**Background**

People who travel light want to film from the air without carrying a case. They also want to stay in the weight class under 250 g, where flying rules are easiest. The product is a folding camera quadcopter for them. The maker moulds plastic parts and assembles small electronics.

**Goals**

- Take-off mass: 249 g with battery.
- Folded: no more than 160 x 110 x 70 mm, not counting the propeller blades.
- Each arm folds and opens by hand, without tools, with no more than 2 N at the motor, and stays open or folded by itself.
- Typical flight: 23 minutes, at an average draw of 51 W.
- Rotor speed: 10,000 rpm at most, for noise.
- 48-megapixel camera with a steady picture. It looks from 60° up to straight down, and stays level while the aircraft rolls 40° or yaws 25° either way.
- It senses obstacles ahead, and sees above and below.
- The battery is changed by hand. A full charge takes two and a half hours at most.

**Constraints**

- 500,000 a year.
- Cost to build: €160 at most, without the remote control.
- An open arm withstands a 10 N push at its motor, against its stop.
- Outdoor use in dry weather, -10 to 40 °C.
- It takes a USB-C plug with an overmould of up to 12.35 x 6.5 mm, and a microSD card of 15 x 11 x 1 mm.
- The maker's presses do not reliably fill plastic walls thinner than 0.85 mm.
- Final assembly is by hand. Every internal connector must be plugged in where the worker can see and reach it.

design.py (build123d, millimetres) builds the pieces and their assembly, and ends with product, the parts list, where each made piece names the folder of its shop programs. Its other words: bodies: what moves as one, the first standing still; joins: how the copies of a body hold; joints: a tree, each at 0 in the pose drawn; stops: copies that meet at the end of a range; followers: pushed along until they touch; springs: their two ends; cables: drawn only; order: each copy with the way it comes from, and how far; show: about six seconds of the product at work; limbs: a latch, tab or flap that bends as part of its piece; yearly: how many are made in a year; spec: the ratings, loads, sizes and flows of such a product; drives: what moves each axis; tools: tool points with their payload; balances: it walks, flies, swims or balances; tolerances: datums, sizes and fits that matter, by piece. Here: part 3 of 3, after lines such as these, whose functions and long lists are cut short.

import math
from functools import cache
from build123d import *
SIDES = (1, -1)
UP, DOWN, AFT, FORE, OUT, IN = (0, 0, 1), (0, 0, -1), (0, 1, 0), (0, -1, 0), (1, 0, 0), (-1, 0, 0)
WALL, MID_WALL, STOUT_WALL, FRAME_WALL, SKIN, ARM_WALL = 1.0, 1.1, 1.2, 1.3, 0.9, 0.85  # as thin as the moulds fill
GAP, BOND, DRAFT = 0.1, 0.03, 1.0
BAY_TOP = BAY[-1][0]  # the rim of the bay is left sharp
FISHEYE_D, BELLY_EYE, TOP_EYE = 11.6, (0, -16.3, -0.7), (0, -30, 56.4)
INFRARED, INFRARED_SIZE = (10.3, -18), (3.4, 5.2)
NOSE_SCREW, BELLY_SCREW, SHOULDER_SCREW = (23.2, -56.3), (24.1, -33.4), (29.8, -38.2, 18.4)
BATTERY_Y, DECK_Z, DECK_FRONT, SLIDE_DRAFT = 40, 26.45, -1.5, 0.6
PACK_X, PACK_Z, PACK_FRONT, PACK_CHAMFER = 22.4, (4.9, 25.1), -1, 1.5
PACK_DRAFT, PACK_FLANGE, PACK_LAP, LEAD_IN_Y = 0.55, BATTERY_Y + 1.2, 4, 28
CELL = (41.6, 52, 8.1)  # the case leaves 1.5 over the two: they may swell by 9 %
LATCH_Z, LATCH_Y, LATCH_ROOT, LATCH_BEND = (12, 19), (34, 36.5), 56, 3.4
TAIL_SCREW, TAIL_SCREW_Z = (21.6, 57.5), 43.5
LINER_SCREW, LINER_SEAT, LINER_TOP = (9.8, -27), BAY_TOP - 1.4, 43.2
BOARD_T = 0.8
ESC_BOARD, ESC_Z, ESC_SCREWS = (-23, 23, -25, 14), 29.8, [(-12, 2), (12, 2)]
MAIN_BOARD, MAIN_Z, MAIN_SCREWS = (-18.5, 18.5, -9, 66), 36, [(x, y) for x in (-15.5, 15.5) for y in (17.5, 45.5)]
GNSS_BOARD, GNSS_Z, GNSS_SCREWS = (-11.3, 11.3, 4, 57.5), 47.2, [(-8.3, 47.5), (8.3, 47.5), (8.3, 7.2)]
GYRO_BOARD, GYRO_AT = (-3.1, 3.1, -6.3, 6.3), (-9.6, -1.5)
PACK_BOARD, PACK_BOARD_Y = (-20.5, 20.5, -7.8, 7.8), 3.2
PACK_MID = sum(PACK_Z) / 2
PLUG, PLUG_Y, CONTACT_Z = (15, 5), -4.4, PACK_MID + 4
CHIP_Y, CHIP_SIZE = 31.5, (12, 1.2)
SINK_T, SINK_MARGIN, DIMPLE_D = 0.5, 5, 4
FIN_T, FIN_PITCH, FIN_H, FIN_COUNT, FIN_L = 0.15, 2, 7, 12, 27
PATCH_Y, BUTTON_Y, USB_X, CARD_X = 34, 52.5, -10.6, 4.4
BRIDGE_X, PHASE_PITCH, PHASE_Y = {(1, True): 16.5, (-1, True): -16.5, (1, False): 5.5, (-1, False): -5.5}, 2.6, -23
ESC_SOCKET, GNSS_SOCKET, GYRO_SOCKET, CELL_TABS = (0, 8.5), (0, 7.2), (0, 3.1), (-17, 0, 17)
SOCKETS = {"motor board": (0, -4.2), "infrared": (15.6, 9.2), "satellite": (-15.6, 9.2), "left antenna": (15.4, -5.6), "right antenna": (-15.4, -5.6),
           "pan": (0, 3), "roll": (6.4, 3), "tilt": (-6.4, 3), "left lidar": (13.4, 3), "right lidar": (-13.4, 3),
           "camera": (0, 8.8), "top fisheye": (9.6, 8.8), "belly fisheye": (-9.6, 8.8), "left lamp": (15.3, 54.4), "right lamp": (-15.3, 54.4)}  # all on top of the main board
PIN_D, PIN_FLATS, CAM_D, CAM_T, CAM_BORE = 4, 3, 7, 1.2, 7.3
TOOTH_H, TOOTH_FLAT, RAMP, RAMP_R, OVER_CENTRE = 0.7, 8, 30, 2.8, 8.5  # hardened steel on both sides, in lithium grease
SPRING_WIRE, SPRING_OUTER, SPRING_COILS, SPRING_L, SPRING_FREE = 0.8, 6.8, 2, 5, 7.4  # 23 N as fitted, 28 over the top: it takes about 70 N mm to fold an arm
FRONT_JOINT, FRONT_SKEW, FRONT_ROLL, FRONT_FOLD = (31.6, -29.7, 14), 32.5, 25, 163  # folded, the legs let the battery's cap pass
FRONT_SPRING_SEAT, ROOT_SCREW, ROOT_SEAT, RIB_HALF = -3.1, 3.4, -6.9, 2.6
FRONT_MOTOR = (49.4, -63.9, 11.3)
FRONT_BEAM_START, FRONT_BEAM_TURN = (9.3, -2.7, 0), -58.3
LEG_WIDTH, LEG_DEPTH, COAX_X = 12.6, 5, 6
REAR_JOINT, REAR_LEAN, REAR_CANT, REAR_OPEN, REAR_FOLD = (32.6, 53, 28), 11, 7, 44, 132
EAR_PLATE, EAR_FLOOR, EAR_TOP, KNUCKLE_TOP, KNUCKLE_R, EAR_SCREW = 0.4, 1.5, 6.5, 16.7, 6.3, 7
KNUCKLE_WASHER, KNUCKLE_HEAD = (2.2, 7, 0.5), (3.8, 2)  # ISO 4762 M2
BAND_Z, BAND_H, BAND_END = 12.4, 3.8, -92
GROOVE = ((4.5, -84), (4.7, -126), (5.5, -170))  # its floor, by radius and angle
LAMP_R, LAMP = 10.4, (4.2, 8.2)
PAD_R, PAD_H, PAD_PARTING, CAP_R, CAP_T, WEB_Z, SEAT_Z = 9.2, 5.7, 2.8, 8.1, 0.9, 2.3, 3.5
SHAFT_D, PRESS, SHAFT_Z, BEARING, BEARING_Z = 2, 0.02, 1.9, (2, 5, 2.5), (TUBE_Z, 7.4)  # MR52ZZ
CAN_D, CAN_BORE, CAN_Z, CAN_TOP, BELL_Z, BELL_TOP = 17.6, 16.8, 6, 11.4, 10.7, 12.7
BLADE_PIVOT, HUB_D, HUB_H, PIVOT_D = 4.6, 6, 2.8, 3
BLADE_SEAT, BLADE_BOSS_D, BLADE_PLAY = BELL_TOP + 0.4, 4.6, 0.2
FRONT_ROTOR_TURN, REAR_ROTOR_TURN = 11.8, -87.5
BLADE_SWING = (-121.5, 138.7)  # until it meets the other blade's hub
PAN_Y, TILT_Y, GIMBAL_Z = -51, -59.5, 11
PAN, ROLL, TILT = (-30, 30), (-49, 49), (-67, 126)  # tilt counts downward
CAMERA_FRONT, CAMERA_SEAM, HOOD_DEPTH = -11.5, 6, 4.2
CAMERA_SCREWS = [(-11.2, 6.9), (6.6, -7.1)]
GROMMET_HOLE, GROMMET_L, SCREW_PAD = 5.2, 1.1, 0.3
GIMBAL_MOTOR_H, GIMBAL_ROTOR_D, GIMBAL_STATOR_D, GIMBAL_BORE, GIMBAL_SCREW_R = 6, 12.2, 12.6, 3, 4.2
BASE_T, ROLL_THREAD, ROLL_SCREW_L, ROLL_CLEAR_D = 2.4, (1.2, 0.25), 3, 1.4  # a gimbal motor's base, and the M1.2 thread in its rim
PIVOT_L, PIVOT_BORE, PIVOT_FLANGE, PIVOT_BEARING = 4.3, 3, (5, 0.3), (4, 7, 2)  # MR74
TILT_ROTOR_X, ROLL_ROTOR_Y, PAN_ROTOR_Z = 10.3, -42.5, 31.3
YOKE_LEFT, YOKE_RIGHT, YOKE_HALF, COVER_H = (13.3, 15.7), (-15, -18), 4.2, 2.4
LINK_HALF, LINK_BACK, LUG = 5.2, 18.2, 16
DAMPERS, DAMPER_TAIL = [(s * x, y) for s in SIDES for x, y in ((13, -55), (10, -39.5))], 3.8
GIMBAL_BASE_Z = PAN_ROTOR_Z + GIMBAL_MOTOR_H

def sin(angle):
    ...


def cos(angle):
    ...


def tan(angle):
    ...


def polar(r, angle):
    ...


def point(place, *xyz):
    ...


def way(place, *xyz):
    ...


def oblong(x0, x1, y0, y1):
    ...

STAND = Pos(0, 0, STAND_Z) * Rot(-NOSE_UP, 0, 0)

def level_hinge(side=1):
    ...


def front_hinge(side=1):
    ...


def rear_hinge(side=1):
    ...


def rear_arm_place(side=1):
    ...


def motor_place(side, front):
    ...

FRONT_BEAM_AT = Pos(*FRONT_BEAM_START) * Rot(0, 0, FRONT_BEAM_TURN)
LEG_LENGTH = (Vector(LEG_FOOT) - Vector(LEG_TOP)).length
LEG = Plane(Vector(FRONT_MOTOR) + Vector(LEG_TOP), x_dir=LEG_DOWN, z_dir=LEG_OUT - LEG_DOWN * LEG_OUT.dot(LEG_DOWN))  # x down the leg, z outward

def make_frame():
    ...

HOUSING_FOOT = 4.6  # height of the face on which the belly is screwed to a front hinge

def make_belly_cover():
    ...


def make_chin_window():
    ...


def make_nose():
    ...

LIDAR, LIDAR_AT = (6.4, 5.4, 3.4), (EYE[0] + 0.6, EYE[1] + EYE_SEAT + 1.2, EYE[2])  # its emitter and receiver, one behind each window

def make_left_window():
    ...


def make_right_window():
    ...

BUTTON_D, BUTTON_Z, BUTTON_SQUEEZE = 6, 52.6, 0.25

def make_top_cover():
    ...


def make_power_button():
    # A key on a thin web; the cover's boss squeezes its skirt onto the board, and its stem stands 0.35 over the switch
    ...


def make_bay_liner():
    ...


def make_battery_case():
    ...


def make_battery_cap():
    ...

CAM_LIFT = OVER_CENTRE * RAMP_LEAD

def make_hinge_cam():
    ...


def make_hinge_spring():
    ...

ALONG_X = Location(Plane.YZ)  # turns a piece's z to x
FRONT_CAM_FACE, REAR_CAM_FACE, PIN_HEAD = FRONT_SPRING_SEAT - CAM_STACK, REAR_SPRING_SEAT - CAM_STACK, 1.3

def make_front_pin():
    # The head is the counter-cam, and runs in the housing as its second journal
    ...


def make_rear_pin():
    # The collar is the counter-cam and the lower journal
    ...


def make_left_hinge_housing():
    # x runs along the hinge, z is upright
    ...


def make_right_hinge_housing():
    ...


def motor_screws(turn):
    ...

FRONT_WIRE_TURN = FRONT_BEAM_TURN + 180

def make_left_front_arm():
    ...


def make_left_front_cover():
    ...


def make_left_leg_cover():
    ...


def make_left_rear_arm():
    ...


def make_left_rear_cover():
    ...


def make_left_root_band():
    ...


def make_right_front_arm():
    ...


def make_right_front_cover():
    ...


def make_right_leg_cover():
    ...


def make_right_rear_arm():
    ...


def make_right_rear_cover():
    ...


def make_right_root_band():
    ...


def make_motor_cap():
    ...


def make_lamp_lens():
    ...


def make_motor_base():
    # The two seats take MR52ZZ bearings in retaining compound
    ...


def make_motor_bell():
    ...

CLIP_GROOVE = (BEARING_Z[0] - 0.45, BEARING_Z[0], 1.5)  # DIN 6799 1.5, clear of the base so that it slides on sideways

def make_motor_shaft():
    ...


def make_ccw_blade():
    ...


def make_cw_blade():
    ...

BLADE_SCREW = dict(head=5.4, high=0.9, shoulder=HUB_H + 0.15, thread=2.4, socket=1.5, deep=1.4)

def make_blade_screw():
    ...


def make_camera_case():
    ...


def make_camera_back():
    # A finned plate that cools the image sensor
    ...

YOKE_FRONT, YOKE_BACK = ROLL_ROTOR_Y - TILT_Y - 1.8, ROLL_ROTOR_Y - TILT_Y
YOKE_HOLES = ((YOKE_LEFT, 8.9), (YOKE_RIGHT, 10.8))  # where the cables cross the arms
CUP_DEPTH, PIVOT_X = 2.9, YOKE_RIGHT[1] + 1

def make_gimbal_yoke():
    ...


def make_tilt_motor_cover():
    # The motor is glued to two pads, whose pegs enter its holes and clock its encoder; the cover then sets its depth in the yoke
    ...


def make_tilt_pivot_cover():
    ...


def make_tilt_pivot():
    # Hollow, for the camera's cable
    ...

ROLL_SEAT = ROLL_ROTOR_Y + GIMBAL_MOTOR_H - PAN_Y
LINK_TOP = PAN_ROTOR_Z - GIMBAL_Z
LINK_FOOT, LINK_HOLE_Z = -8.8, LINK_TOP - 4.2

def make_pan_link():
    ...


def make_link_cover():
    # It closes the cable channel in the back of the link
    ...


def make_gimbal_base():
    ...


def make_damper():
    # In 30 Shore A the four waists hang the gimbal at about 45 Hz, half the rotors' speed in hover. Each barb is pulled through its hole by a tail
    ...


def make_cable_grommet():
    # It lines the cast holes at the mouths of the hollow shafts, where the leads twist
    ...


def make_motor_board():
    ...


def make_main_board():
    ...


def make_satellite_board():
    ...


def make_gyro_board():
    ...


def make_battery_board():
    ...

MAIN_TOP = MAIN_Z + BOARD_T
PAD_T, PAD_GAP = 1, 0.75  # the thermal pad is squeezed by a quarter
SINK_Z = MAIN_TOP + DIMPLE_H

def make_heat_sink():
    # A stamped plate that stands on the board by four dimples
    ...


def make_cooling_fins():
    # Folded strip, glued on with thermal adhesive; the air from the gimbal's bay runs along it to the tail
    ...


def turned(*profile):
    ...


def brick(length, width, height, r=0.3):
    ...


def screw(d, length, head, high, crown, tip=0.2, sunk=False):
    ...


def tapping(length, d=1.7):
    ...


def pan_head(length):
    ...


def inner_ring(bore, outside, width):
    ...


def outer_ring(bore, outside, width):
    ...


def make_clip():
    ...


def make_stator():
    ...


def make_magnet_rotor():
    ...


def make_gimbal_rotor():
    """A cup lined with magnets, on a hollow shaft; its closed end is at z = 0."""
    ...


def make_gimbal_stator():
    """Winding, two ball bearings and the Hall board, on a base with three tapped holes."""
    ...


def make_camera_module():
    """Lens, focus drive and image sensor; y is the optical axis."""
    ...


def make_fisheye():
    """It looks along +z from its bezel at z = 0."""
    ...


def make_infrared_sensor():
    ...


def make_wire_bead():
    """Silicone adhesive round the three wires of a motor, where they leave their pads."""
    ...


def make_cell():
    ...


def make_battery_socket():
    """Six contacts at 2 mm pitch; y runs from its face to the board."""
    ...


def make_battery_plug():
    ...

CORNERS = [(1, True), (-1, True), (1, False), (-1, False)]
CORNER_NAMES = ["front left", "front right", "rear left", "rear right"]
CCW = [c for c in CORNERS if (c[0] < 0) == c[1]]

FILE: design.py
CW = [c for c in CORNERS if c not in CCW]
OVER = Rot(180, 0, 0)


def at(*xyz):
    return STAND * Pos(*xyz)


def arm_place(side, front):
    return STAND * (front_hinge(side) if front else rear_arm_place(side))


def stator_place(side, front):
    turn = FRONT_WIRE_TURN if front else 180
    return STAND * motor_place(side, front) * Rot(0, 0, turn if side > 0 else 180 - turn)


def rotor_place(side, front):
    return STAND * motor_place(side, front) * Rot(0, 0, side * (FRONT_ROTOR_TURN if front else REAR_ROTOR_TURN))


def blade_place(corner, k):
    return rotor_place(*corner) * Rot(0, 0, 180 * k) * Pos(BLADE_PIVOT if corner in CCW else -BLADE_PIVOT, 0, BLADE_SEAT)


def pin_place(side, front):
    return arm_place(side, True) * Rot(0, 0, 90 - 90 * side) * ALONG_X if front else STAND * rear_hinge(side)


def cam_place(side, front):
    face, fold = (FRONT_CAM_FACE, FRONT_FOLD) if front else (REAR_CAM_FACE, REAR_FOLD)
    return pin_place(side, front) * Pos(0, 0, face + CAM_LIFT) * Rot(0, 0, side * fold / 2)


def leg_place(side):
    flip = lambda v: Vector(side * v.X, v.Y, v.Z)
    return arm_place(side, True) * Location(Plane(flip(LEG.origin), x_dir=flip(LEG.x_dir), z_dir=flip(LEG.z_dir)))


def lamp_place(side):
    return STAND * motor_place(side, False) * Pos(side * LAMP_R, 0, 0)


def shoulder_screw_place(side):
    x, y, z = SHOULDER_SCREW
    return at(side * x, y - WALL, z) * Rot(90, 0, 0)


CAMERA_AT = at(0, TILT_Y, GIMBAL_Z)
LINK_AT = at(0, PAN_Y, GIMBAL_Z)
PAN_MOTOR = at(0, PAN_Y, PAN_ROTOR_Z)
ROLL_MOTOR = at(0, ROLL_ROTOR_Y, GIMBAL_Z) * Rot(-90, 0, 0) * Rot(0, 0, 180)
TILT_MOTOR = CAMERA_AT * Pos(TILT_ROTOR_X, 0, 0) * ALONG_X * Rot(0, 0, 90)
GIMBAL_MOTORS = (PAN_MOTOR, ROLL_MOTOR, TILT_MOTOR)
GROMMETS = (LINK_AT * Pos(0, 0, LINK_TOP - GROMMET_L - 0.3), *(LINK_AT * Pos(0, ROLL_SEAT + 0.05, z) * Rot(-90, 0, 0) for z in (0, LINK_HOLE_Z)),
            CAMERA_AT * Pos(0, YOKE_FRONT + 0.05, 0) * Rot(-90, 0, 0))
PIVOT_AT = CAMERA_AT * Pos(PIVOT_X, 0, 0) * Rot(0, -90, 0)
GYRO_BOARD_AT = CAMERA_AT * Pos(GYRO_AT[0], CAMERA_SEAM, GYRO_AT[1]) * Rot(90, 0, 0)
PACK_BOARD_AT = at(0, PACK_BOARD_Y, PACK_MID) * Rot(-90, 0, 0)
CELL_Y = PACK_BOARD_Y + BOARD_T + 2
CELL_Z = PACK_Z[0] + SKIN + (PACK_FLANGE - CELL_Y) * tan(PACK_DRAFT) + BOND  # they are glued to the floor, and swell upward
GNSS_TOP = GNSS_Z + BOARD_T

if __name__ == "__main__":
    short_screw, long_screw, machine_screw = tapping(5), tapping(8), pan_head(3)
    stator, magnet_rotor, clip = make_stator(), make_magnet_rotor(), make_clip()
    inner, outer = inner_ring(*BEARING), outer_ring(*BEARING)
    gimbal_stator, gimbal_rotor, fisheye = make_gimbal_stator(), make_gimbal_rotor(), make_fisheye()
    assembly = Compound(children=[
        STAND * make_frame(),  # Frame-1
        STAND * make_top_cover(),  # Top cover-1
        STAND * make_belly_cover(),  # Belly cover-1
        STAND * make_nose(),  # Nose-1
        STAND * make_left_window(),  # Left window-1
        STAND * make_right_window(),  # Right window-1
        STAND * make_chin_window(),  # Chin window-1
        at(0, BUTTON_Y, BUTTON_Z) * make_power_button(),  # Power button-1
        STAND * make_bay_liner(),  # Bay liner-1
        arm_place(1, True) * make_left_front_arm(),  # Left front arm-1
        arm_place(-1, True) * make_right_front_arm(),  # Right front arm-1
        arm_place(1, True) * make_left_front_cover(),  # Left front cover-1
        arm_place(-1, True) * make_right_front_cover(),  # Right front cover-1
        arm_place(1, True) * make_left_leg_cover(),  # Left leg cover-1
        arm_place(-1, True) * make_right_leg_cover(),  # Right leg cover-1
        arm_place(1, False) * make_left_rear_arm(),  # Left rear arm-1
        arm_place(-1, False) * make_right_rear_arm(),  # Right rear arm-1
        arm_place(1, False) * make_left_rear_cover(),  # Left rear cover-1
        arm_place(-1, False) * make_right_rear_cover(),  # Right rear cover-1
        arm_place(1, False) * make_left_root_band(),  # Left root band-1
        arm_place(-1, False) * make_right_root_band(),  # Right root band-1
        *[stator_place(*c) * make_motor_cap() for c in CORNERS],  # Motor cap
        *[lamp_place(s) * Rot(0, 0, 90 - 90 * s) * make_lamp_lens() for s in SIDES],  # Lamp lens
        *[lamp_place(s) * Pos(0, 0, WEB_Z - 1.1) * brick(1.8, 4, 1.2) for s in SIDES],  # Status lamp
        *[leg_place(s) * Pos(LEG_LENGTH / 2 + 2, 0.75 * s, WALL - LEG_DEPTH / 2) * brick(20, 6.5, 0.4) for s in SIDES],  # Antenna
        STAND * level_hinge(1) * make_left_hinge_housing(),  # Left hinge housing-1
        STAND * level_hinge(-1) * make_right_hinge_housing(),  # Right hinge housing-1
        *[pin_place(s, True) * make_front_pin() for s in SIDES],  # Front pin
        *[pin_place(s, False) * make_rear_pin() for s in SIDES],  # Rear pin
        *[cam_place(*c) * make_hinge_cam() for c in CORNERS],  # Hinge cam
        *[cam_place(*c) * Pos(0, 0, CAM_T) * make_hinge_spring() for c in CORNERS],  # Hinge spring
        *[pin_place(s, True) * turned(*oblong(2.1, 3.5, -0.2, 0.2)) for s in SIDES],  # Hinge shim
        *[arm_place(s, True) * Pos(s * ROOT_SCREW, 0, ROOT_SEAT) * OVER * screw(1.6, 8, 3, 1.6, 0.15) for s in SIDES],  # Root screw
        *[pin_place(s, False) * Pos(0, 0, KNUCKLE_TOP + GAP) * turned(*oblong(*(d / 2 for d in KNUCKLE_WASHER[:2]), 0, KNUCKLE_WASHER[2])) for s in SIDES],  # Knuckle washer
        *[pin_place(s, False) * Pos(0, 0, KNUCKLE_TOP + GAP + KNUCKLE_WASHER[2]) * screw(2, 3, *KNUCKLE_HEAD, 0.2) for s in SIDES],  # Knuckle screw
        *[pin_place(s, False) * Pos(0, k * EAR_SCREW, 0.05 - EAR_PLATE) * OVER * screw(2, 4, 4.48, 1.24, 0, sunk=True) for s in SIDES for k in SIDES],  # Ear screw
        *[stator_place(*c) * make_motor_base() for c in CORNERS],  # Motor base
        *[stator_place(*c) * stator for c in CORNERS],  # Motor stator
        *[rotor_place(*c) * magnet_rotor for c in CORNERS],  # Motor rotor
        *[rotor_place(*c) * make_motor_bell() for c in CORNERS],  # Motor bell

        *[rotor_place(*c) * make_motor_shaft() for c in CORNERS],  # Motor shaft
        *[stator_place(*c) * Pos(0, 0, z) * outer for c in CORNERS for z in BEARING_Z],  # Motor bearing outer ring
        *[stator_place(*c) * Pos(0, 0, z) * inner for c in CORNERS for z in BEARING_Z],  # Motor bearing inner ring
        *[stator_place(*c) * Pos(0, 0, CLIP_GROOVE[0] + 0.02) * clip for c in CORNERS],  # Shaft clip
        *[stator_place(*c) * Pos(*p, WEB_Z) * OVER * machine_screw for c in CORNERS for p in motor_screws(0)],  # Motor screw
        *[blade_place(c, k) * make_ccw_blade() for c in CCW for k in (0, 1)],  # CCW propeller blade
        *[blade_place(c, k) * make_cw_blade() for c in CW for k in (0, 1)],  # CW propeller blade
        *[blade_place(c, k) * make_blade_screw() for c in CORNERS for k in (0, 1)],  # Blade screw
        at(0, PAN_Y, GIMBAL_BASE_Z) * make_gimbal_base(),  # Gimbal base-1
        *[at(x, y, GIMBAL_BASE_Z) * make_damper() for x, y in DAMPERS],  # Damper
        LINK_AT * make_pan_link(),  # Pan link-1
        LINK_AT * make_link_cover(),  # Link cover-1
        *[place * make_cable_grommet() for place in GROMMETS],  # Cable grommet
        CAMERA_AT * make_gimbal_yoke(),  # Gimbal yoke-1
        CAMERA_AT * Pos(YOKE_LEFT[1], 0, 0) * Rot(0, 90, 0) * make_tilt_motor_cover(),  # Tilt motor cover-1
        PIVOT_AT * Pos(0, 0, PIVOT_X - YOKE_RIGHT[1]) * make_tilt_pivot_cover(),  # Tilt pivot cover-1
        PIVOT_AT * make_tilt_pivot(),  # Tilt pivot-1
        PIVOT_AT * OVER * outer_ring(*PIVOT_BEARING),  # Pivot bearing outer ring-1
        PIVOT_AT * OVER * inner_ring(*PIVOT_BEARING),  # Pivot bearing inner ring-1
        *[place * gimbal_stator for place in GIMBAL_MOTORS],  # Gimbal stator
        *[place * gimbal_rotor for place in GIMBAL_MOTORS],  # Gimbal rotor
        *[PAN_MOTOR * Pos(s * GIMBAL_SCREW_R, 0, GIMBAL_MOTOR_H + WALL + SCREW_PAD) * machine_screw for s in SIDES],  # Motor screw
        LINK_AT * Pos(0, ROLL_SEAT - BASE_T / 2, LINK_FOOT + 1.4) * OVER * screw(ROLL_THREAD[0], ROLL_SCREW_L, 2.3, 0.8, 0.3),  # Board screw-1
        CAMERA_AT * make_camera_case(),  # Camera case-1
        CAMERA_AT * Pos(0, CAMERA_SEAM, 0) * make_camera_back(),  # Camera back-1
        CAMERA_AT * make_camera_module(),  # Camera module-1
        GYRO_BOARD_AT * make_gyro_board(),  # Gyro board-1
        CAMERA_AT * Pos(0, CAMERA_FRONT + HOOD_DEPTH, 0) * Rot(-90, 0, 0) * brick(12, 10.4, 0.5, 2),  # Lens glass-1
        *[CAMERA_AT * Pos(x, CAMERA_SEAM + 1.2, z) * Rot(-90, 0, 0) * tapping(4, 1.4) for x, z in CAMERA_SCREWS],  # Camera screw
        at(*BELLY_EYE) * OVER * fisheye,  # Fisheye camera-1
        at(*TOP_EYE) * fisheye,  # Fisheye camera-2
        at(*INFRARED, 0) * make_infrared_sensor(),  # Infrared sensor-1
        *[at(s * LIDAR_AT[0], *LIDAR_AT[1:]) * Rot(-90, 0, 0) * brick(*LIDAR, 1.5) for s in SIDES],  # LiDAR module
        at(0, 0, ESC_Z) * make_motor_board(),  # Motor board-1
        *[at(BRIDGE_X[c], PHASE_Y, ESC_Z - 1.8 if c[1] else ESC_Z + BOARD_T) * make_wire_bead() for c in CORNERS],  # Wire strain relief
        at(0, 0, CONTACT_Z) * make_battery_plug(),  # Battery plug-1
        at(0, 0, MAIN_Z) * make_main_board(),  # Main board-1
        at(0, CHIP_Y, MAIN_TOP) * brick(CHIP_SIZE[0], *CHIP_SIZE),  # Processor-1
        at(0, CHIP_Y, MAIN_TOP + CHIP_SIZE[1]) * brick(CHIP_SIZE[0], CHIP_SIZE[0], PAD_T),  # Thermal pad-1
        at(0, 0, SINK_Z) * make_heat_sink(),  # Heat sink-1
        at((1 - FIN_COUNT) * FIN_PITCH / 2, CHIP_Y - FIN_L / 2, SINK_Z + SINK_T) * make_cooling_fins(),  # Cooling fins-1
        at(0, 0, GNSS_Z) * make_satellite_board(),  # Satellite board-1
        at(0, PATCH_Y, GNSS_TOP) * brick(18, 18, 4, 1.5),  # Patch antenna-1
        *[at(s * NOSE_SCREW[0], NOSE_SCREW[1], BAY_TOP - WALL) * OVER * long_screw for s in SIDES],  # Long screw
        *[at(s * LINER_SCREW[0], LINER_SCREW[1], LINER_SEAT) * OVER * long_screw for s in SIDES],  # Long screw
        *[shoulder_screw_place(s) * short_screw for s in SIDES],  # Body screw
        *[at(x, y, ESC_Z + BOARD_T) * short_screw for x, y in ESC_SCREWS],  # Body screw
        *[at(s * TAIL_SCREW[0], TAIL_SCREW[1], TAIL_SCREW_Z) * OVER * short_screw for s in SIDES],  # Body screw
        *[at(s * BELLY_SCREW[0], BELLY_SCREW[1], HOUSING_FOOT - WALL) * OVER * short_screw for s in SIDES],  # Body screw
        *[at(x, y, MAIN_TOP + SINK_T) * short_screw for x, y in MAIN_SCREWS],  # Body screw
        *[at(x, y, GNSS_Z) * OVER * short_screw for x, y in GNSS_SCREWS],  # Body screw
        STAND * make_battery_case(),  # Battery case-1
        STAND * make_battery_cap(),  # Battery cap-1
        PACK_BOARD_AT * make_battery_board(),  # Battery board-1
        at(0, 0, CONTACT_Z) * make_battery_socket(),  # Battery socket-1
        *[at(0, CELL_Y, CELL_Z + k * CELL[2]) * make_cell() for k in (0, 1)],  # Cell
    ])


def xyz(place, *local):
    return [round(v, 3) for v in point(place, *local)]


def uvw(place, *local):
    return [round(v, 5) for v in way(place, *local)]


def copies(name, *numbers):
    return [f"{name}-{n}" for n in numbers]


def put(names, place=STAND, along=UP, travel=30):
    return {"put": [names] if isinstance(names, str) else names, "from": uvw(place, *along), "travel": travel}


def first(name):
    return {"put": [name]}


def group(name, *steps):
    return {"group": name, "steps": list(steps)}


def made(name, material, finish, **more):
    return {name: {"folder": name.lower().replace(" propeller", "").replace(" ", "_"), "material": material, "finish": finish, **more}}


def handed(name, material, finish):
    return made(f"Left {name}", material, finish) | made(f"Right {name}", material, finish)


def bought(name, what, finish=None, grams=None, **more):
    return {name: {"bought": what, **({"finish": finish} if finish else {}), **({"grams": grams} if grams else {}), **more}}


def thread(male, d, pitch, start, end):
    return {"male": male, "d": d, "pitch": pitch, "from": list(start), "to": list(end)}


GREY, BLACK, DARK, STEEL = "#b9babc plastic", "#1e1e20 plastic", "#0c0c0e plastic", "blackened steel"
NYLON, MIM = "PA6-GF30", "stainless steel 420"
MOTOR = "frameless outrunner motor 1403, 9N12P, 2800 rpm/V, 7 V, 5 A peak, sensorless"
GIMBAL_MOTOR = "hollow-shaft brushless gimbal motor 1206, 7 V 1 W, with ball bearings and Hall encoder"
CONNECTOR = "blade battery connector, 6 pins, 20 A"

# The shells take a grade of PC-ABS that is stabilised against sunlight
pieces = (
    made("Frame", "PC-ABS", GREY) | made("Top cover", "PC-ABS", GREY) | made("Belly cover", "PC-ABS", GREY) | made("Nose", "PC-ABS", GREY)
    | handed("window", "PC", DARK) | made("Chin window", "PC", "#3a3a3c plastic") | made("Power button", "silicone", GREY) | made("Bay liner", "PC-ABS", BLACK)
    | handed("front arm", NYLON, GREY) | handed("front cover", NYLON, GREY) | handed("leg cover", NYLON, GREY)
    | handed("rear arm", NYLON, GREY) | handed("rear cover", NYLON, GREY) | handed("root band", NYLON, BLACK) | handed("hinge housing", NYLON, GREY)
    | made("Motor cap", NYLON, GREY) | made("Lamp lens", "PC", "clear")
    | made("Front pin", MIM, "steel", threads=[thread(False, 1.6, 0.35, (0, -PIN_FLATS / 2, ROOT_SCREW), (0, PIN_FLATS / 2, ROOT_SCREW))])
    | made("Rear pin", MIM, STEEL) | made("Hinge cam", MIM, "steel") | made("Hinge spring", "spring steel", "steel")
    | made("Motor base", "aluminium 6061-T6", "aluminium") | made("Motor shaft", "stainless steel 420", "steel")
    | made("Motor bell", "aluminium A380", "aluminium", threads=[thread(False, 2, 0.4, (s * BLADE_PIVOT, 0, BLADE_SEAT), (s * BLADE_PIVOT, 0, BELL_Z)) for s in SIDES])
    | made("CCW propeller blade", NYLON, BLACK) | made("CW propeller blade", NYLON, BLACK)
    | made("Blade screw", "cold-heading steel C10C", STEEL, threads=[thread(True, 2, 0.4, (0, 0, 0), (0, 0, -BLADE_SCREW["thread"]))])
    | made("Gimbal base", "PC-ABS", BLACK) | made("Damper", "silicone", "black rubber") | made("Cable grommet", "rubber EPDM", "black rubber") | made("Link cover", "PC-ABS", BLACK)
    | made("Pan link", "aluminium A380", "#2a2a2c paint") | made("Gimbal yoke", "aluminium A380", "#2a2a2c paint") | made("Camera back", "aluminium A380", "#1e1e20 paint")
    | made("Tilt motor cover", "PC-ABS", "#2a2a2c plastic") | made("Tilt pivot cover", "PC-ABS", "#2a2a2c plastic") | made("Camera case", "PC-ABS", "#2a2a2c plastic")
    | made("Tilt pivot", "stainless steel 303", "steel") | made("Heat sink", "aluminium 1050-H14", "aluminium") | made("Cooling fins", "aluminium 1050-H14", "aluminium")
    | made("Motor board", "FR4", "black plastic") | made("Main board", "FR4", "green plastic") | made("Satellite board", "FR4", "green plastic") | made("Battery board", "FR4", "green plastic")
    | made("Gyro board", "FR4", "green plastic") | made("Battery case", "PC-ABS V0", GREY) | made("Battery cap", "PC-ABS V0", GREY)
    | bought("Motor stator", MOTOR, "copper", 3.7) | bought("Motor rotor", MOTOR, "chrome", 2.3)
    | bought("Motor bearing outer ring", "ball bearing MR52ZZ 2 x 5 x 2.5", "steel", 0.14) | bought("Motor bearing inner ring", "ball bearing MR52ZZ 2 x 5 x 2.5", "steel", 0.05)
    | bought("Pivot bearing outer ring", "ball bearing MR74 4 x 7 x 2", "steel", 0.16) | bought("Pivot bearing inner ring", "ball bearing MR74 4 x 7 x 2", "steel", 0.08)
    | bought("Shaft clip", "DIN6799 1.5") | bought("Hinge shim", "PTFE shim washer 4.2 x 7 x 0.4", "white plastic", 0.02, material="PTFE")
    | bought("Gimbal rotor", GIMBAL_MOTOR, STEEL, 1.3)
    | bought("Gimbal stator", GIMBAL_MOTOR, STEEL, 1.7, threads=[*(thread(False, 1.6, 0.35, (s * GIMBAL_SCREW_R, 0, GIMBAL_MOTOR_H), (s * GIMBAL_SCREW_R, 0, GIMBAL_MOTOR_H - 2.2)) for s in SIDES),
                                                                 thread(False, *ROLL_THREAD, (0, -GIMBAL_STATOR_D / 2, GIMBAL_MOTOR_H - BASE_T / 2), (0, -3.6, GIMBAL_MOTOR_H - BASE_T / 2))])
    | bought("Camera module", "camera module 1/1.3 inch 48 MP f/1.7, 3.3 V 1 W", "#14302a plastic", 3.2) | bought("Lens glass", "cover glass 12 x 10.4 x 0.5", "clear", 0.15, material="glass")
    | bought("Fisheye camera", "fisheye camera module 200 deg, 3.3 V 0.3 W", DARK, 1.3) | bought("Infrared sensor", "infrared time-of-flight sensor 8 m, 3.3 V 0.1 W", DARK, 0.3)
    | bought("LiDAR module", "solid-state LiDAR module 80 x 60 deg, 3.3 V 0.5 W", DARK, 0.5)
    | bought("Status lamp", "RGB LED module 3.3 V 20 mA", "white plastic", 0.05) | bought("Antenna", "adhesive flex antenna 2.4 and 5.8 GHz", "black plastic", 0.2)
    | bought("Processor", "flight and video processor with stacked 1 GB LPDDR4, BGA 12 x 12, 3 W", "black plastic", 0.4) | bought("Thermal pad", "self-adhesive silicone thermal pad 12 x 12 x 1", "#6fa8d0 rubber", 0.4, material="silicone")
    | bought("Wire strain relief", "bead of neutral-cure silicone adhesive", "black rubber", 0.05, material="silicone")
    | bought("Patch antenna", "ceramic GNSS patch antenna 18 x 18 x 4", "#d9b48f plastic", 5)
    | bought("Battery plug", "board plug of a " + CONNECTOR, "black plastic", 1.2) | bought("Battery socket", "socket of a " + CONNECTOR, "black plastic", 0.6)
    | bought("Cell", "lithium-ion pouch cell 3.5 V 2.788 Ah 9.76 Wh", "aluminium", 30)
    | bought("Body screw", "TAPPING 1.7x5", STEEL) | bought("Long screw", "TAPPING 1.7x8", STEEL) | bought("Camera screw", "TAPPING 1.4x4", STEEL)
    | bought("Motor screw", "ISO7045 M1.6x3", STEEL)
    | bought("Board screw", "pan head machine screw M1.2 x 3", STEEL, 0.04, threads=[thread(True, *ROLL_THREAD, (0, 0, 0), (0, 0, -ROLL_SCREW_L))])
    | bought("Root screw", "ISO4762 M1.6x8", STEEL) | bought("Ear screw", "ISO10642 M2x4", STEEL)
    | bought("Knuckle screw", "ISO4762 M2x3", STEEL) | bought("Knuckle washer", "steel shim washer 2.2 x 7 x 0.5", STEEL, 0.14))

bodies, joins, joints, stops, followers, springs, drives, arm_groups, blade_steps = {"airframe": []}, [], [], [], [], [], [], [], []
for n, (corner, name) in enumerate(zip(CORNERS, CORNER_NAMES), 1):
    side, front = corner
    hand, k = ("Left", 1) if side > 0 else ("Right", 2)
    arm, cover = (f"{hand} {'front' if front else 'rear'} {what}-1" for what in ("arm", "cover"))
    base, winding, can, bell, shaft, cap, cam, spring, circlip = (f"{what}-{n}" for what in (
        "Motor base", "Motor stator", "Motor rotor", "Motor bell", "Motor shaft", "Motor cap", "Hinge cam", "Hinge spring", "Shaft clip"))
    outers, inners = (copies(f"Motor bearing {which} ring", 2 * n - 1, 2 * n) for which in ("outer", "inner"))
    screws, pivots = copies("Motor screw", 3 * n - 2, 3 * n - 1, 3 * n), copies("Blade screw", 2 * n - 1, 2 * n)
    same = CCW if corner in CCW else CW
    blades = copies(("CCW" if corner in CCW else "CW") + " propeller blade", 2 * same.index(corner) + 1, 2 * same.index(corner) + 2)
    motor, hinge, placed = stator_place(*corner), pin_place(*corner), arm_place(*corner)
    pin, housing = f"{'Front' if front else 'Rear'} pin-{k}", f"{hand} hinge housing-1"
    fitted = [f"{hand} leg cover-1", f"Antenna-{k}"] if front else [f"{hand} root band-1", f"Lamp lens-{k}", f"Status lamp-{k}"]

    bodies[f"{name} arm"] = [arm, cover, cap, base, winding, *outers, *screws, *fitted, *([pin, f"Root screw-{k}", f"Hinge shim-{k}"] if front else [spring])]
    bodies[f"{name} rotor"] = [bell, can, shaft, circlip, *inners, *pivots]
    bodies[f"{name} cam"] = [cam]
    joins += [[piece, arm, "glue"] for piece in (cover, cap, *fitted)]
    joins += [[winding, base, "glue"], [can, bell, "glue"], *([piece, base, "glue"] for piece in outers)]
    joins.append([shaft, bell, "press"])  # its depth sets the end play; it carries no torque
    joins += [[piece, shaft, "press"] for piece in inners]  # a push fit without interference; the balls hold the rings along the shaft
    locked = [*((piece, bell) for piece in pivots), *((piece, base) for piece in screws), (f"{'Root' if front else 'Knuckle'} screw-{k}", pin)]
    locked += [] if front else [(piece, pin) for piece in copies("Ear screw", 2 * k - 1, 2 * k)]
    joins += [[*pair, "glue"] for pair in locked]  # a dry thread-locking patch on the screw

    fold, keyed = (FRONT_FOLD, "airframe") if front else (REAR_FOLD, f"{name} arm")
    along_arm = side * (math.degrees(math.atan2(*FRONT_MOTOR[1::-1])) - FRONT_ROTOR_TURN if front else -REAR_ROTOR_TURN)
    spin = 1 if corner in CCW else -1
    # A hand turns the propeller along its arm before the fold
    joints += [{"name": f"{name} fold", "type": "hinge", "on": "airframe", "moves": f"{name} arm", "at": xyz(hinge, 0, 0, 0), "axis": uvw(hinge, 0, 0, side if front else -side),
                "range": [0, fold], "after": {f"{name} propeller": round(spin * along_arm)}, "holds_by": [cam, pin], "lifted": True},
               {"name": f"{name} propeller", "type": "hinge", "on": f"{name} arm", "moves": f"{name} rotor", "at": xyz(motor, 0, 0, BELL_Z), "axis": uvw(motor, 0, 0, spin)},
               {"name": f"{name} detent", "type": "slide", "on": keyed, "moves": f"{name} cam", "at": xyz(cam_place(*corner), 0, 0, 0),
                "axis": uvw(hinge, *UP), "range": [-0.1, round(TOOTH_H - CAM_LIFT + 0.1, 2)]}]
    for i, blade in enumerate(blades):
        bodies[f"{name} blade {i + 1}"] = [blade]
        joints.append({"name": f"{name} blade swing {i + 1}", "type": "hinge", "on": f"{name} rotor", "moves": f"{name} blade {i + 1}",
                       "at": xyz(blade_place(corner, i), 0, 0, 0), "axis": uvw(motor, 0, 0, spin), "range": list(BLADE_SWING), "holds_by": "load"})
        stops += [{"joint": f"{name} blade swing {i + 1}", "at": end, "between": blades} for end in BLADE_SWING]
    stops += [{"joint": f"{name} fold", "at": end, "between": [arm, housing if front else pin]} for end in (0, fold)]
    followers.append({"joint": f"{name} detent", "between": [cam, pin], "toward": -1})
    springs.append({"copy": spring, "from": [keyed, xyz(cam_place(*corner), 0, 0, CAM_T + SPRING_L)], "to": [f"{name} cam", xyz(cam_place(*corner), 0, 0, CAM_T)]})
    drives.append({"joint": f"{name} propeller", "by": [winding, can], "rated": 0.012, "peak": 0.017, "speed": 60000})  # 3.4 N mm per A

    steps = [first(arm),
             group(f"{name} bell", first(bell), put(shaft, motor, DOWN, 14), put(can, motor, DOWN, 8)),
             group(f"{name} motor", first(base), put([outers[0], inners[0]], motor, DOWN, 6), put([outers[1], inners[1]], motor, UP, 6), put(winding, motor, UP, 8),
                   put(f"@{name} bell", motor, UP, 14), put(circlip, motor, IN, 6)),
             put(f"@{name} motor", motor, UP, 10), put(screws, motor, DOWN, 8)]
    if front:
        steps += [put(fitted[1], leg_place(side), UP, 8), put(fitted[0], leg_place(side), UP, 8), put(cap, motor, DOWN, 6),
                  put(cover, placed, (side * cos(FRONT_BEAM_TURN - 90), sin(FRONT_BEAM_TURN - 90), 0), 14),
                  group(f"{name} hinge", first(pin), put(cam, hinge, UP, 20), put(spring, hinge, UP, 20), put(housing, hinge, UP, 24), put(f"Hinge shim-{k}", hinge, UP, 10)),
                  put(f"@{name} hinge", hinge, DOWN, 12), put(f"Root screw-{k}", placed, DOWN, 14)]
    else:
        steps += [put(fitted[2], motor, DOWN, 6), put(fitted[1], motor, DOWN, 6), put(cap, motor, DOWN, 6), put(cover, placed, DOWN, 12), put(fitted[0], placed, FORE, 10),
                  group(f"{name} hinge", first(pin), put(cam, hinge, UP, 12), put(spring, hinge, UP, 10)),
                  put(f"@{name} hinge", hinge, DOWN, 14), put(f"Knuckle washer-{k}", hinge, UP, 6), put(f"Knuckle screw-{k}", hinge, UP, 6)]
    arm_groups += [s for s in steps if "group" in s] + [group(f"{name} arm", *[s for s in steps if "group" not in s])]
    blade_steps += [put(blades, motor, UP, 8), put(pivots, motor, UP, 8)]

bodies |= {"pan link": ["Pan link-1", "Link cover-1", "Gimbal rotor-1", "Gimbal stator-2", "Board screw-1", *copies("Cable grommet", 1, 2, 3)],
           "yoke": ["Gimbal yoke-1", "Gimbal rotor-2", "Gimbal stator-3", "Tilt motor cover-1", "Tilt pivot cover-1", "Pivot bearing outer ring-1", "Cable grommet-4"],
           "camera": ["Camera case-1", "Camera back-1", "Camera module-1", "Gyro board-1", "Lens glass-1", "Gimbal rotor-3", "Tilt pivot-1", "Pivot bearing inner ring-1", *copies("Camera screw", 1, 2)],
           "battery": ["Battery case-1", "Battery cap-1", "Battery board-1", "Battery socket-1", *copies("Cell", 1, 2)]}
for n, (name, on, moves, place, span) in enumerate(zip(("pan", "roll", "tilt"), ("airframe", "pan link", "yoke"), ("pan link", "yoke", "camera"), GIMBAL_MOTORS, (PAN, ROLL, TILT)), 1):
    joints.append({"name": name, "type": "hinge", "on": on, "moves": moves, "at": xyz(place, 0, 0, 0), "axis": uvw(place, *UP), "range": list(span)})
    drives.append({"joint": name, "by": [f"Gimbal stator-{n}", f"Gimbal rotor-{n}"], "rated": 0.002, "peak": 0.0035, "speed": 100})  # about 12 N mm an ampere, at 0.3 A
joints.append({"name": "battery slide", "type": "slide", "on": "airframe", "moves": "battery", "at": xyz(STAND, 0, BATTERY_Y, PACK_MID), "axis": uvw(STAND, *AFT), "range": [0, 70],
               "comes_out": True, "after": {"left latch": LATCH_BEND, "right latch": LATCH_BEND}, "holds_by": ["Battery cap-1", "Frame-1"], "lifted": True})
stops.append({"joint": "battery slide", "at": 0, "between": ["Battery cap-1", "Frame-1"]})
limbs = [{"name": f"{name} latch", "of": "Battery cap-1", "box": [[min(s * 23, s * 28), LATCH_Y[0] - 2, LATCH_Z[0] - 0.3], [max(s * 23, s * 28), LATCH_ROOT - 1, LATCH_Z[1] + 0.3]],
          "at": xyz(STAND, s * 24.8, LATCH_ROOT - 1, sum(LATCH_Z) / 2), "axis": uvw(STAND, 0, 0, -s), "range": [0, LATCH_BEND]} for name, s in zip(("left", "right"), SIDES)]

joins += [[a, b, "glue"] for a, b in (
    ("Left window-1", "Nose-1"), ("Right window-1", "Nose-1"), ("LiDAR module-1", "Nose-1"), ("LiDAR module-2", "Nose-1"), ("Chin window-1", "Belly cover-1"),
    ("Fisheye camera-1", "Belly cover-1"), ("Infrared sensor-1", "Belly cover-1"), ("Fisheye camera-2", "Top cover-1"),
    ("Pivot bearing inner ring-1", "Tilt pivot-1"), ("Cable grommet-1", "Pan link-1"), ("Cable grommet-2", "Pan link-1"), ("Cable grommet-3", "Pan link-1"), ("Cable grommet-4", "Gimbal yoke-1"),
    ("Cooling fins-1", "Heat sink-1"), ("Gyro board-1", "Camera back-1"), ("Battery cap-1", "Battery case-1"),
    ("Thermal pad-1", "Heat sink-1"), ("Gimbal rotor-1", "Pan link-1"), ("Link cover-1", "Pan link-1"), ("Gimbal rotor-2", "Gimbal yoke-1"), ("Gimbal stator-3", "Tilt motor cover-1"),
    ("Tilt motor cover-1", "Gimbal yoke-1"), ("Tilt pivot cover-1", "Gimbal yoke-1"), ("Pivot bearing outer ring-1", "Gimbal yoke-1"), ("Gimbal rotor-3", "Camera case-1"),
    ("Tilt pivot-1", "Camera case-1"), ("Lens glass-1", "Camera case-1"), ("Camera module-1", "Camera back-1"), ("Cell-1", "Cell-2"), ("Cell-1", "Battery case-1"), ("Battery board-1", "Battery case-1"))]
joins += [[a, b, "solder"] for a, b in (("Battery plug-1", "Motor board-1"), ("Processor-1", "Main board-1"), ("Patch antenna-1", "Satellite board-1"), ("Battery socket-1", "Battery board-1"))]
joins += [[f"Wire strain relief-{n}", "Motor board-1", "glue"] for n in (1, 2, 3, 4)]
joins += [[a, b, "glue"] for a, b in (("Motor screw-13", "Gimbal stator-1"), ("Motor screw-14", "Gimbal stator-1"), ("Board screw-1", "Gimbal stator-2"))]  # thread-locking patches
joins.append(["Belly cover-1", "Frame-1", "snap"])

order = [
    *arm_groups,
    group("camera back", first("Camera back-1"), put("Camera module-1", STAND, FORE, 14), put("Gyro board-1", STAND, FORE, 14)),
    group("camera", first("Camera case-1"), put("Lens glass-1", STAND, AFT, 18), put("@camera back", STAND, AFT, 16), put(copies("Camera screw", 1, 2), STAND, AFT, 8)),
    group("tilt motor", first("Tilt motor cover-1"), put(["Gimbal rotor-3", "Gimbal stator-3"], STAND, IN, 6)),
    group("yoke", first("Gimbal yoke-1"), put("Cable grommet-4", STAND, AFT, 8), put(["Pivot bearing outer ring-1", "Pivot bearing inner ring-1"], STAND, OUT, 6),
          put("@camera", STAND, FORE, 24), put("@tilt motor", STAND, OUT, 10), put("Tilt pivot-1", STAND, IN, 8), put("Tilt pivot cover-1", STAND, IN, 6)),
    group("gimbal", first("Pan link-1"), put("Cable grommet-1", travel=8), put(copies("Cable grommet", 2, 3), STAND, AFT, 8),
          put(["Gimbal rotor-2", "Gimbal stator-2"], STAND, FORE, 10), put("Board screw-1", STAND, DOWN, 8), put("@yoke", STAND, FORE, 12),
          put("Link cover-1", STAND, AFT, 6), put(["Gimbal rotor-1", "Gimbal stator-1"], travel=8), put("Gimbal base-1", travel=6), put(copies("Motor screw", 13, 14), travel=6),
          put(copies("Damper", 1, 2, 3, 4), travel=8), put("Bay liner-1", travel=12)),
    group("motor board", first("Motor board-1"), put("Battery plug-1", STAND, DOWN, 8)),
    group("main board", first("Main board-1"), put("Processor-1", travel=6)),
    group("heat sink", first("Heat sink-1"), put("Cooling fins-1", travel=6), put("Thermal pad-1", STAND, DOWN, 6)),
    group("satellite board", first("Satellite board-1"), put("Patch antenna-1", travel=6)),
    group("nose", first("Nose-1"), put(copies("LiDAR module", 1, 2), STAND, FORE, 10), put(["Left window-1", "Right window-1"], STAND, FORE, 6)),
    group("top cover", first("Top cover-1"), put(["Fisheye camera-2", "Power button-1"], STAND, DOWN, 16), put("@satellite board", STAND, DOWN, 16), put(copies("Body screw", 13, 14, 15), STAND, DOWN, 10)),
    group("belly cover", first("Belly cover-1"), put(["Fisheye camera-1", "Infrared sensor-1"], travel=16), put("Chin window-1", STAND, FORE, 20)),
    group("battery board", first("Battery board-1"), put("Battery socket-1", STAND, FORE, 6)),
    group("cells", first("Cell-1"), put("Cell-2", travel=6)),
    group("battery", first("Battery case-1"), put("@battery board", STAND, AFT, 48), put("@cells", STAND, AFT, 44), put("Battery cap-1", STAND, AFT, 30)),
    first("Frame-1"),
    put("@front left arm", STAND, DOWN, 30), put("@front right arm", STAND, DOWN, 30), put(copies("Body screw", 1, 2), STAND, FORE, 10),
    *[step for s, name, n in ((1, "rear left", 1), (-1, "rear right", 3)) for step in (put(f"@{name} arm", STAND * rear_hinge(s), UP, 20), put(copies("Ear screw", n, n + 1), STAND * rear_hinge(s), DOWN, 8))],
    put("@motor board", travel=34), put(copies("Body screw", 3, 4), travel=20), {"put": copies("Wire strain relief", 1, 2, 3, 4), "in_place": "poured"},
    {"put": ["@main board"], "path": [uvw(STAND, 0, -1.3, 0), uvw(STAND, 0, 0, 16)]}, put("@heat sink", travel=14), put(copies("Body screw", 9, 10, 11, 12), travel=16),
    put("@gimbal", travel=50), put("@nose", STAND, FORE, 44),
    # All leads are plugged in from above now; those of the two covers are long enough for these to lie beside the frame
    put("@top cover", travel=24), put(copies("Long screw", 1, 2), STAND, DOWN, 14), put(copies("Long screw", 3, 4), STAND, DOWN, 42), put(copies("Body screw", 5, 6), STAND, DOWN, 26),
    put("@belly cover", STAND, DOWN, 20), put(copies("Body screw", 7, 8), STAND, DOWN, 10),
    *blade_steps, put("@battery", STAND, AFT, 72)]


# ---------------------------------------------------------------- Wiring

def corners(body, place, *rows, side=1, spread=UP):
    """Corners of a cable's way on one body: where each lies, and the direction in which the wires of a loom lie side by side."""
    hand = lambda v: (side * v[0], v[1], v[2])
    return [(body, point(place, *hand(row)), way(place, *hand(row[3] if len(row) > 3 else spread)).normalized()) for row in rows]


def laid(route, off, radius):
    """Straight runs and arcs along the corners, off their middle line."""
    p = [place + across * off for _, place, across in route]
    runs = [b - a for a, b in zip(p, p[1:])]
    slopes = [0, *(tan(a.get_angle(b) / 2) for a, b in zip(runs, runs[1:])), 0]
    through = [(route[0][0], p[0], runs[0])]
    for k in range(1, len(p) - 1):
        back = slopes[k] * min(radius, *(runs[j].length / (slopes[j] + slopes[j + 1]) for j in (k - 1, k)))
        for place, run in ((p[k] - runs[k - 1].normalized() * back, runs[k - 1]), (p[k] + runs[k].normalized() * back, runs[k])):
            if min((place - through[-1][1]).length, (place - p[-1]).length) > 0.3:
                through.append((route[k][0], place, run))
    return [*through, (route[-1][0], p[-1], runs[-1])]


def cable(d, finish, route, off=0.0, radius=4.0, then=None):
    """then: a second route, to which it runs free across a joint."""
    through = laid(route, off, radius) + (laid(then, off, radius) if then else [])
    return {"d": d, "finish": finish, "through": [[body, [round(v, 4) for v in place], [round(v, 4) for v in run.normalized()]] for body, place, run in through]}


def beside(route, off):
    return [(body, place + across * off, across) for body, place, across in route]


def inboard(*rows, side=1, spread=UP):
    return corners("airframe", STAND, *rows, side=side, spread=spread)


def plugged(name, height):
    """The last two corners of a lead that goes to a socket of the main board."""
    return inboard((*SOCKETS[name], height), (*SOCKETS[name], MAIN_TOP + 0.2), spread=OUT)


PHASE_D, COAX_D, LEAD_D, FLEX_T, LOOM = 0.7, 0.64, 0.6, 0.2, 0.76
PHASE_FINISHES, FLEX = ("black plastic", "#8a8a8c plastic", "white plastic"), "#b8772a plastic"

# Rails
#       by voltage, current and its thermistor; a gauge whose amplifier reads the 1 milliohm shunt, and counts the charge) - blade connector - motor board
#     each propeller motor, 2.4 A in hover and 5 A peak: an EFM8BB10 and three half bridges on the motor board, three thin-walled AWG 26 wires through the hinge;
#       sensorless, braked electrically
#     main board, 2.5 A at most, behind a 3 A fuse: a 20-way ribbon with six cores a pole, which also carries the four speed signals, the pack's bus and the line ON
#     pan, roll and tilt motors, 0.3 A each, and their sine and cosine Hall encoders: an STSPIN233 each on the main board, a flex each through the hollow shafts
#   +3V3  3 A, from the converter on the main board: radio, flash, inertial sensor and barometer on the board; camera and its gyro (micro-coax through the hollow shafts);
#     two fisheyes, two LiDAR modules, the infrared sensor and the satellite board with compass and power key (a flex each); two status lamps (3-core leads)
#   +0V9 and +1V8, from +3V3: the processor's core, memory and camera ports. Until it takes off it idles at a third of its 3 W, and it shuts down at 85 C
#   VBUS  5 V 3 A, from the USB-C socket: charger of the cells, which knows a mains adapter by D+ and D-, and then draws 2 A
#   Two coaxial leads run from the radio to the legs; their bare ends are threaded through the arms, then soldered to the antennas.
#   The power key works a push-button controller, whose line ON switches +3V3 and the motor controllers' supply. Off, the pack gives under 0.1 mA.
#   There is no stop button: a stick command or a stall cuts the bridges, and so does the power key held down, even if the processor hangs.
#   The gimbal's motors have plugs of a series of their own. Plugs that are alike have supply and bus on the same pins, so a swapped lead does no harm.
cables = []

for side, hand in zip(SIDES, ("left", "right")):
    on = lambda body, place, *rows, spread=UP: corners(body, place, *rows, side=side, spread=spread)
    arm, placed, pad_at = f"front {hand} arm", arm_place(side, True), STAND * motor_place(side, True)
    level = (*polar(1, FRONT_WIRE_TURN + 90), 0)
    beam = lambda s, y, z, *more: (*point(FRONT_BEAM_AT, s, y, z), *more)
    slack = [(x, *polar(r, a), (0, -1, 1)) for x, r, a in ((7, 5.7, 165), (7, 6, 104), (2.7, 6, 104), (2.7, 6.2, 148))]  # a loop in the root, which the fold takes up
    trunk = (on(arm, placed, beam(52, 1, 11.4, level), beam(30, -0.5, 7.4), (11.9, -12, 3), (11.7, -5.5, 2.6), *slack)
             + on("airframe", STAND * front_hinge(side), (2.7, -6.2, -0.4, (0, -0.6, 1)), (-5.5, -6.1, -0.9)) + on("airframe", STAND * level_hinge(side), (-11.6, -5.6, -2, (0, 0.4, 1)), (-12.4, -1.5, 3, (0, -0.6, 1)), (-12.2, 1.5, 7.5, (0.3, -1, 0.3))))
    x = BRIDGE_X[1, True]
    for k, finish in enumerate(PHASE_FINISHES):
        start = on(arm, pad_at, (*polar(6.2, FRONT_WIRE_TURN), 5.8), (*polar(7.6, FRONT_WIRE_TURN), 5.7), (*polar(9.8, FRONT_WIRE_TURN), 3.7), (*polar(13.4, FRONT_WIRE_TURN), 3), spread=level)
        end = inboard(*[(x + (k - 1) * (PHASE_PITCH - LOOM), PHASE_Y, z) for z in (ESC_Z - 4.5, ESC_Z)], side=side, spread=OUT)
        cables.append(cable(PHASE_D, finish, start + trunk + end, (k - 1) * LOOM, 3.2))
    start = corners(arm, leg_place(side), (LEG_LENGTH / 2 - 6, 0.75 * side, -0.8)) + on(arm, pad_at, (COAX_X, -14.3, 2), (COAX_X, -1.6, 1.9), (1.6, 1.7, 1.3), (-2.6, 4.3, 1.4), (*polar(8, FRONT_WIRE_TURN + 8), 2.6), (*polar(13.4, FRONT_WIRE_TURN + 5), 2.3))
    end = inboard((19, -28, 33), (17, -22, 39), side=side) + inboard((*SOCKETS[f"{hand} antenna"], MAIN_TOP + 1))
    cables.append(cable(COAX_D, "#8a8a8c plastic", start + beside(trunk, -2 * LOOM) + end, radius=2.4))

    arm, placed, pad_at = f"rear {hand} arm", arm_place(side, False), STAND * motor_place(side, False)
    groove = GROOVE[0][0] + 0.44
    trunk = on(arm, placed, (52, 0.6, 28, AFT), (36, 1, 21.6, AFT), (20, 1.2, 15.4, (0, 0.3, 1)), (13, 1.6, BAND_Z), (8.4, 1.6, BAND_Z), (7.9, -4.05, BAND_Z),
               *((*polar(groove, a), BAND_Z) for a in (-88, -104)))
    window = on("airframe", STAND * rear_hinge(side), (-7, -4.9, BAND_Z), (-11.4, -3.4, BAND_Z))
    x = BRIDGE_X[1, False]
    for k in range(3):
        start = on(arm, pad_at, (-6.2, 0, 5.8), (-7.6, 0, 5.7), (-10, 0, 3.5), (-13, 0, 2.6), spread=AFT)
        slack = inboard((21.5, 43, 42.5), (16, 40, 43), (16, 31, 43), (23.4, 27, 42), (23.4, 16, 33.6), (23.4, -11, 33.2), side=side)  # a bow that gives the 3 mm which the fold asks
        end = inboard(*[(x + (k - 1) * (PHASE_PITCH - LOOM), PHASE_Y, z) for z in (ESC_Z + 5.5, ESC_Z + BOARD_T)], side=side, spread=OUT)
        cables.append(cable(PHASE_D, "black plastic", start + beside(trunk, LOOM / 2), (k - 1) * LOOM, 3.2, beside(window, LOOM / 2) + slack + end))
    start = on(arm, pad_at, (LAMP_R - 0.9, 1.6, 1.9), (4.6, 2.5, 1.4), (0, 2.3, 1.3), (-5, -0.4, 1.4), (-8.2, -1.2, 2.4), (-13, -1.3, 2.3))
    slack = inboard((21.4, 48.6, 42), (17.5, 47, 45), side=side)
    cables.append(cable(LEAD_D, "black plastic", start + beside(trunk, -1.5 * LOOM), 0, 3.2, beside(window, -1.5 * LOOM) + slack + plugged(f"{hand} lamp", 44.5)))

    start = inboard((LIDAR_AT[0] - 1.5, LIDAR_AT[1] + LIDAR[2], LIDAR_AT[2] + 1.6), (17.2, -62.3, 44.3), (16.5, -45, 44.4), side=side)
    cables.append(cable(FLEX_T, FLEX, start + plugged(f"{hand} lidar", 43)))

ribbon = inboard((*ESC_SOCKET, ESC_Z + BOARD_T + 0.2), (*ESC_SOCKET, 33.6), (0, -12, 33.6), (0, -12, MAIN_TOP + 2.4)) + plugged("motor board", MAIN_TOP + 2.4)
mast = plugged("satellite", 45)[::-1] + inboard((-7, -20, 46), (-5, -20, 51), (*GNSS_SOCKET, 51), (*GNSS_SOCKET, GNSS_TOP + 0.2))
belly_loop = lambda side: inboard((4, -23.5, 11), (4, -11, 12), (4, -11, 19), (4, -26.6, 26), (4, -26.6, 42.4), side=side)
cables += [cable(0.3, "white plastic", ribbon, radius=2.4), cable(FLEX_T, FLEX, mast),
           cable(FLEX_T, FLEX, inboard((0, TOP_EYE[1] + 4.3, TOP_EYE[2] - 7.8), (4, -2, 49), (6, -2, 46.5), (7, -20, 47), (8, -20, 44)) + plugged("top fisheye", 44)),
           cable(FLEX_T, FLEX, inboard((-1, BELLY_EYE[1] - 4.3, 7), (-2, -23.5, 7)) + belly_loop(-1) + plugged("belly fisheye", 42.4)),
           cable(FLEX_T, FLEX, inboard((*INFRARED, 3.2), (*INFRARED, 7)) + belly_loop(1) + inboard((15.6, -8, 41.6)) + plugged("infrared", 41.6))]

# The gimbal's leads come down the pan shaft, down the link and forward through the roll shaft; each has its own plug
bay_way = lambda name: plugged(name, 40.6)[::-1] + inboard((0, -30, 40.6), spread=OUT)
to_link = (inboard((0, PAN_Y, 40.8), spread=OUT)
           + corners("pan link", LINK_AT, (0, 0, LINK_TOP - 2.6), (0, 10, LINK_HOLE_Z), (0, LINK_BACK - 1, LINK_HOLE_Z), spread=OUT))
to_yoke = to_link + corners("pan link", LINK_AT, (0, LINK_BACK - 1, 0), spread=OUT) + corners("yoke", CAMERA_AT, (0, YOKE_FRONT - 0.55, 0), spread=OUT)
(_, left_hole), (_, right_hole) = YOKE_HOLES
left_lid, right_lid = YOKE_LEFT[1] + 0.85, YOKE_RIGHT[1] - 0.5
to_camera = bay_way("camera") + to_yoke + corners("yoke", CAMERA_AT, (-8.6, YOKE_FRONT - 0.5, 0), (-13.8, right_hole + 0.8, 0), (right_lid, right_hole, 0), (right_lid, -0.3, 0))
cables += [cable(FLEX_T, FLEX, bay_way("pan") + inboard((0, -41, GIMBAL_BASE_Z - 0.8), (0, PAN_Y + GIMBAL_STATOR_D / 2, GIMBAL_BASE_Z - 0.8), spread=OUT), 1.5),
           cable(FLEX_T, FLEX, bay_way("roll") + to_link + corners("pan link", LINK_AT, (0, LINK_BACK - 1, 1), (0, ROLL_SEAT, 1.4), spread=OUT), 0.95, 1.4),
           cable(FLEX_T, FLEX, bay_way("tilt") + to_yoke + corners("yoke", CAMERA_AT, (7, YOKE_FRONT - 0.4, 0), (11.6, left_hole, 0), (left_lid - 0.6, left_hole, 0), (left_lid - 0.6, 5, 0), spread=OUT), 0.6, 1.2),
           cable(0.5, "black plastic", to_camera + corners("camera", CAMERA_AT, (-10, 0, 0), (-5.8, 1, 0)), -0.4, 1.55),
           cable(0.3, "black plastic", to_camera + corners("camera", CAMERA_AT, (GYRO_AT[0], 0, 0.4)) + corners("camera", GYRO_BOARD_AT, (*GYRO_SOCKET, BOARD_T + 0.2), spread=AFT), 0.1, 1.2)]

# Tabs of the two cells in series
minus, middle, plus = CELL_TABS
for x, cell, pad_z in ((plus, 1, -4.6), (middle + 1.5, 1, -5.2), (middle - 1.5, 0, -6.4), (minus, 0, -5.6)):
    z, bend = CELL_Z + (cell + 0.5) * CELL[2] - PACK_MID, (CELL_Y + PACK_BOARD_Y + BOARD_T) / 2
    cables.append(cable(FLEX_T, "copper", corners("battery", at(x, 0, PACK_MID), (0, CELL_Y, z), (0, bend, z), (0, bend, pad_z), (0, PACK_BOARD_Y + BOARD_T, pad_z))))

spinning = lambda turns: {f"{name} propeller": 360 * turns for name in CORNER_NAMES}
folds = [joint for joint in joints if joint["name"].endswith("fold")]
parked = lambda turns: {name: 360 * turns + angle for joint in folds for name, angle in joint["after"].items()}
folded = lambda end: {joint["name"]: joint["range"][end] for joint in folds}

product = {
    "name": "Folding camera quadcopter drone",
    "yearly": 500000,
    "pieces": pieces, "bodies": bodies, "joins": joins, "joints": joints, "stops": stops, "followers": followers, "springs": springs, "limbs": limbs,
    "drives": drives, "balances": True,
    "tools": [{"on": "Camera case-1", "at": xyz(CAMERA_AT, 0, CAMERA_FRONT + HOOD_DEPTH, 0), "payload_kg": 0}],
    "cables": cables, "order": order,
    "show": [{"move": spinning(2) | {"tilt": 90}, "seconds": 1.1, "steady": True},
             {"move": spinning(4) | {"tilt": -40, "pan": 25}, "seconds": 1.1, "steady": True},
             {"move": spinning(6) | {"tilt": 0, "pan": -25, "roll": 30}, "seconds": 1.1, "steady": True},
             {"move": parked(7) | {"pan": 0, "roll": 0}, "seconds": 0.9},
             {"move": folded(1), "seconds": 1.2}, {"move": folded(0), "seconds": 1.2}],
    "tolerances": {"Motor bell": {"features": [{"at": [0, 0, CAN_TOP], "size": "H6"}]}, "Motor shaft": {"features": [{"at": [(SHAFT_D + PRESS) / 2, 0, CAN_TOP], "size": "h5"}]}},
    "spec": {"loads": [{"joint": joint["name"], "newtons": 10} for joint in folds],
             "grams": 249, "volts": 7, "watts": 51, "run_hours": 0.38, "use": "outdoor", "celsius": [-10, 40], "rpm": 10000},  # a typical flight of 23 minutes; 36 at best, at 33 W
}
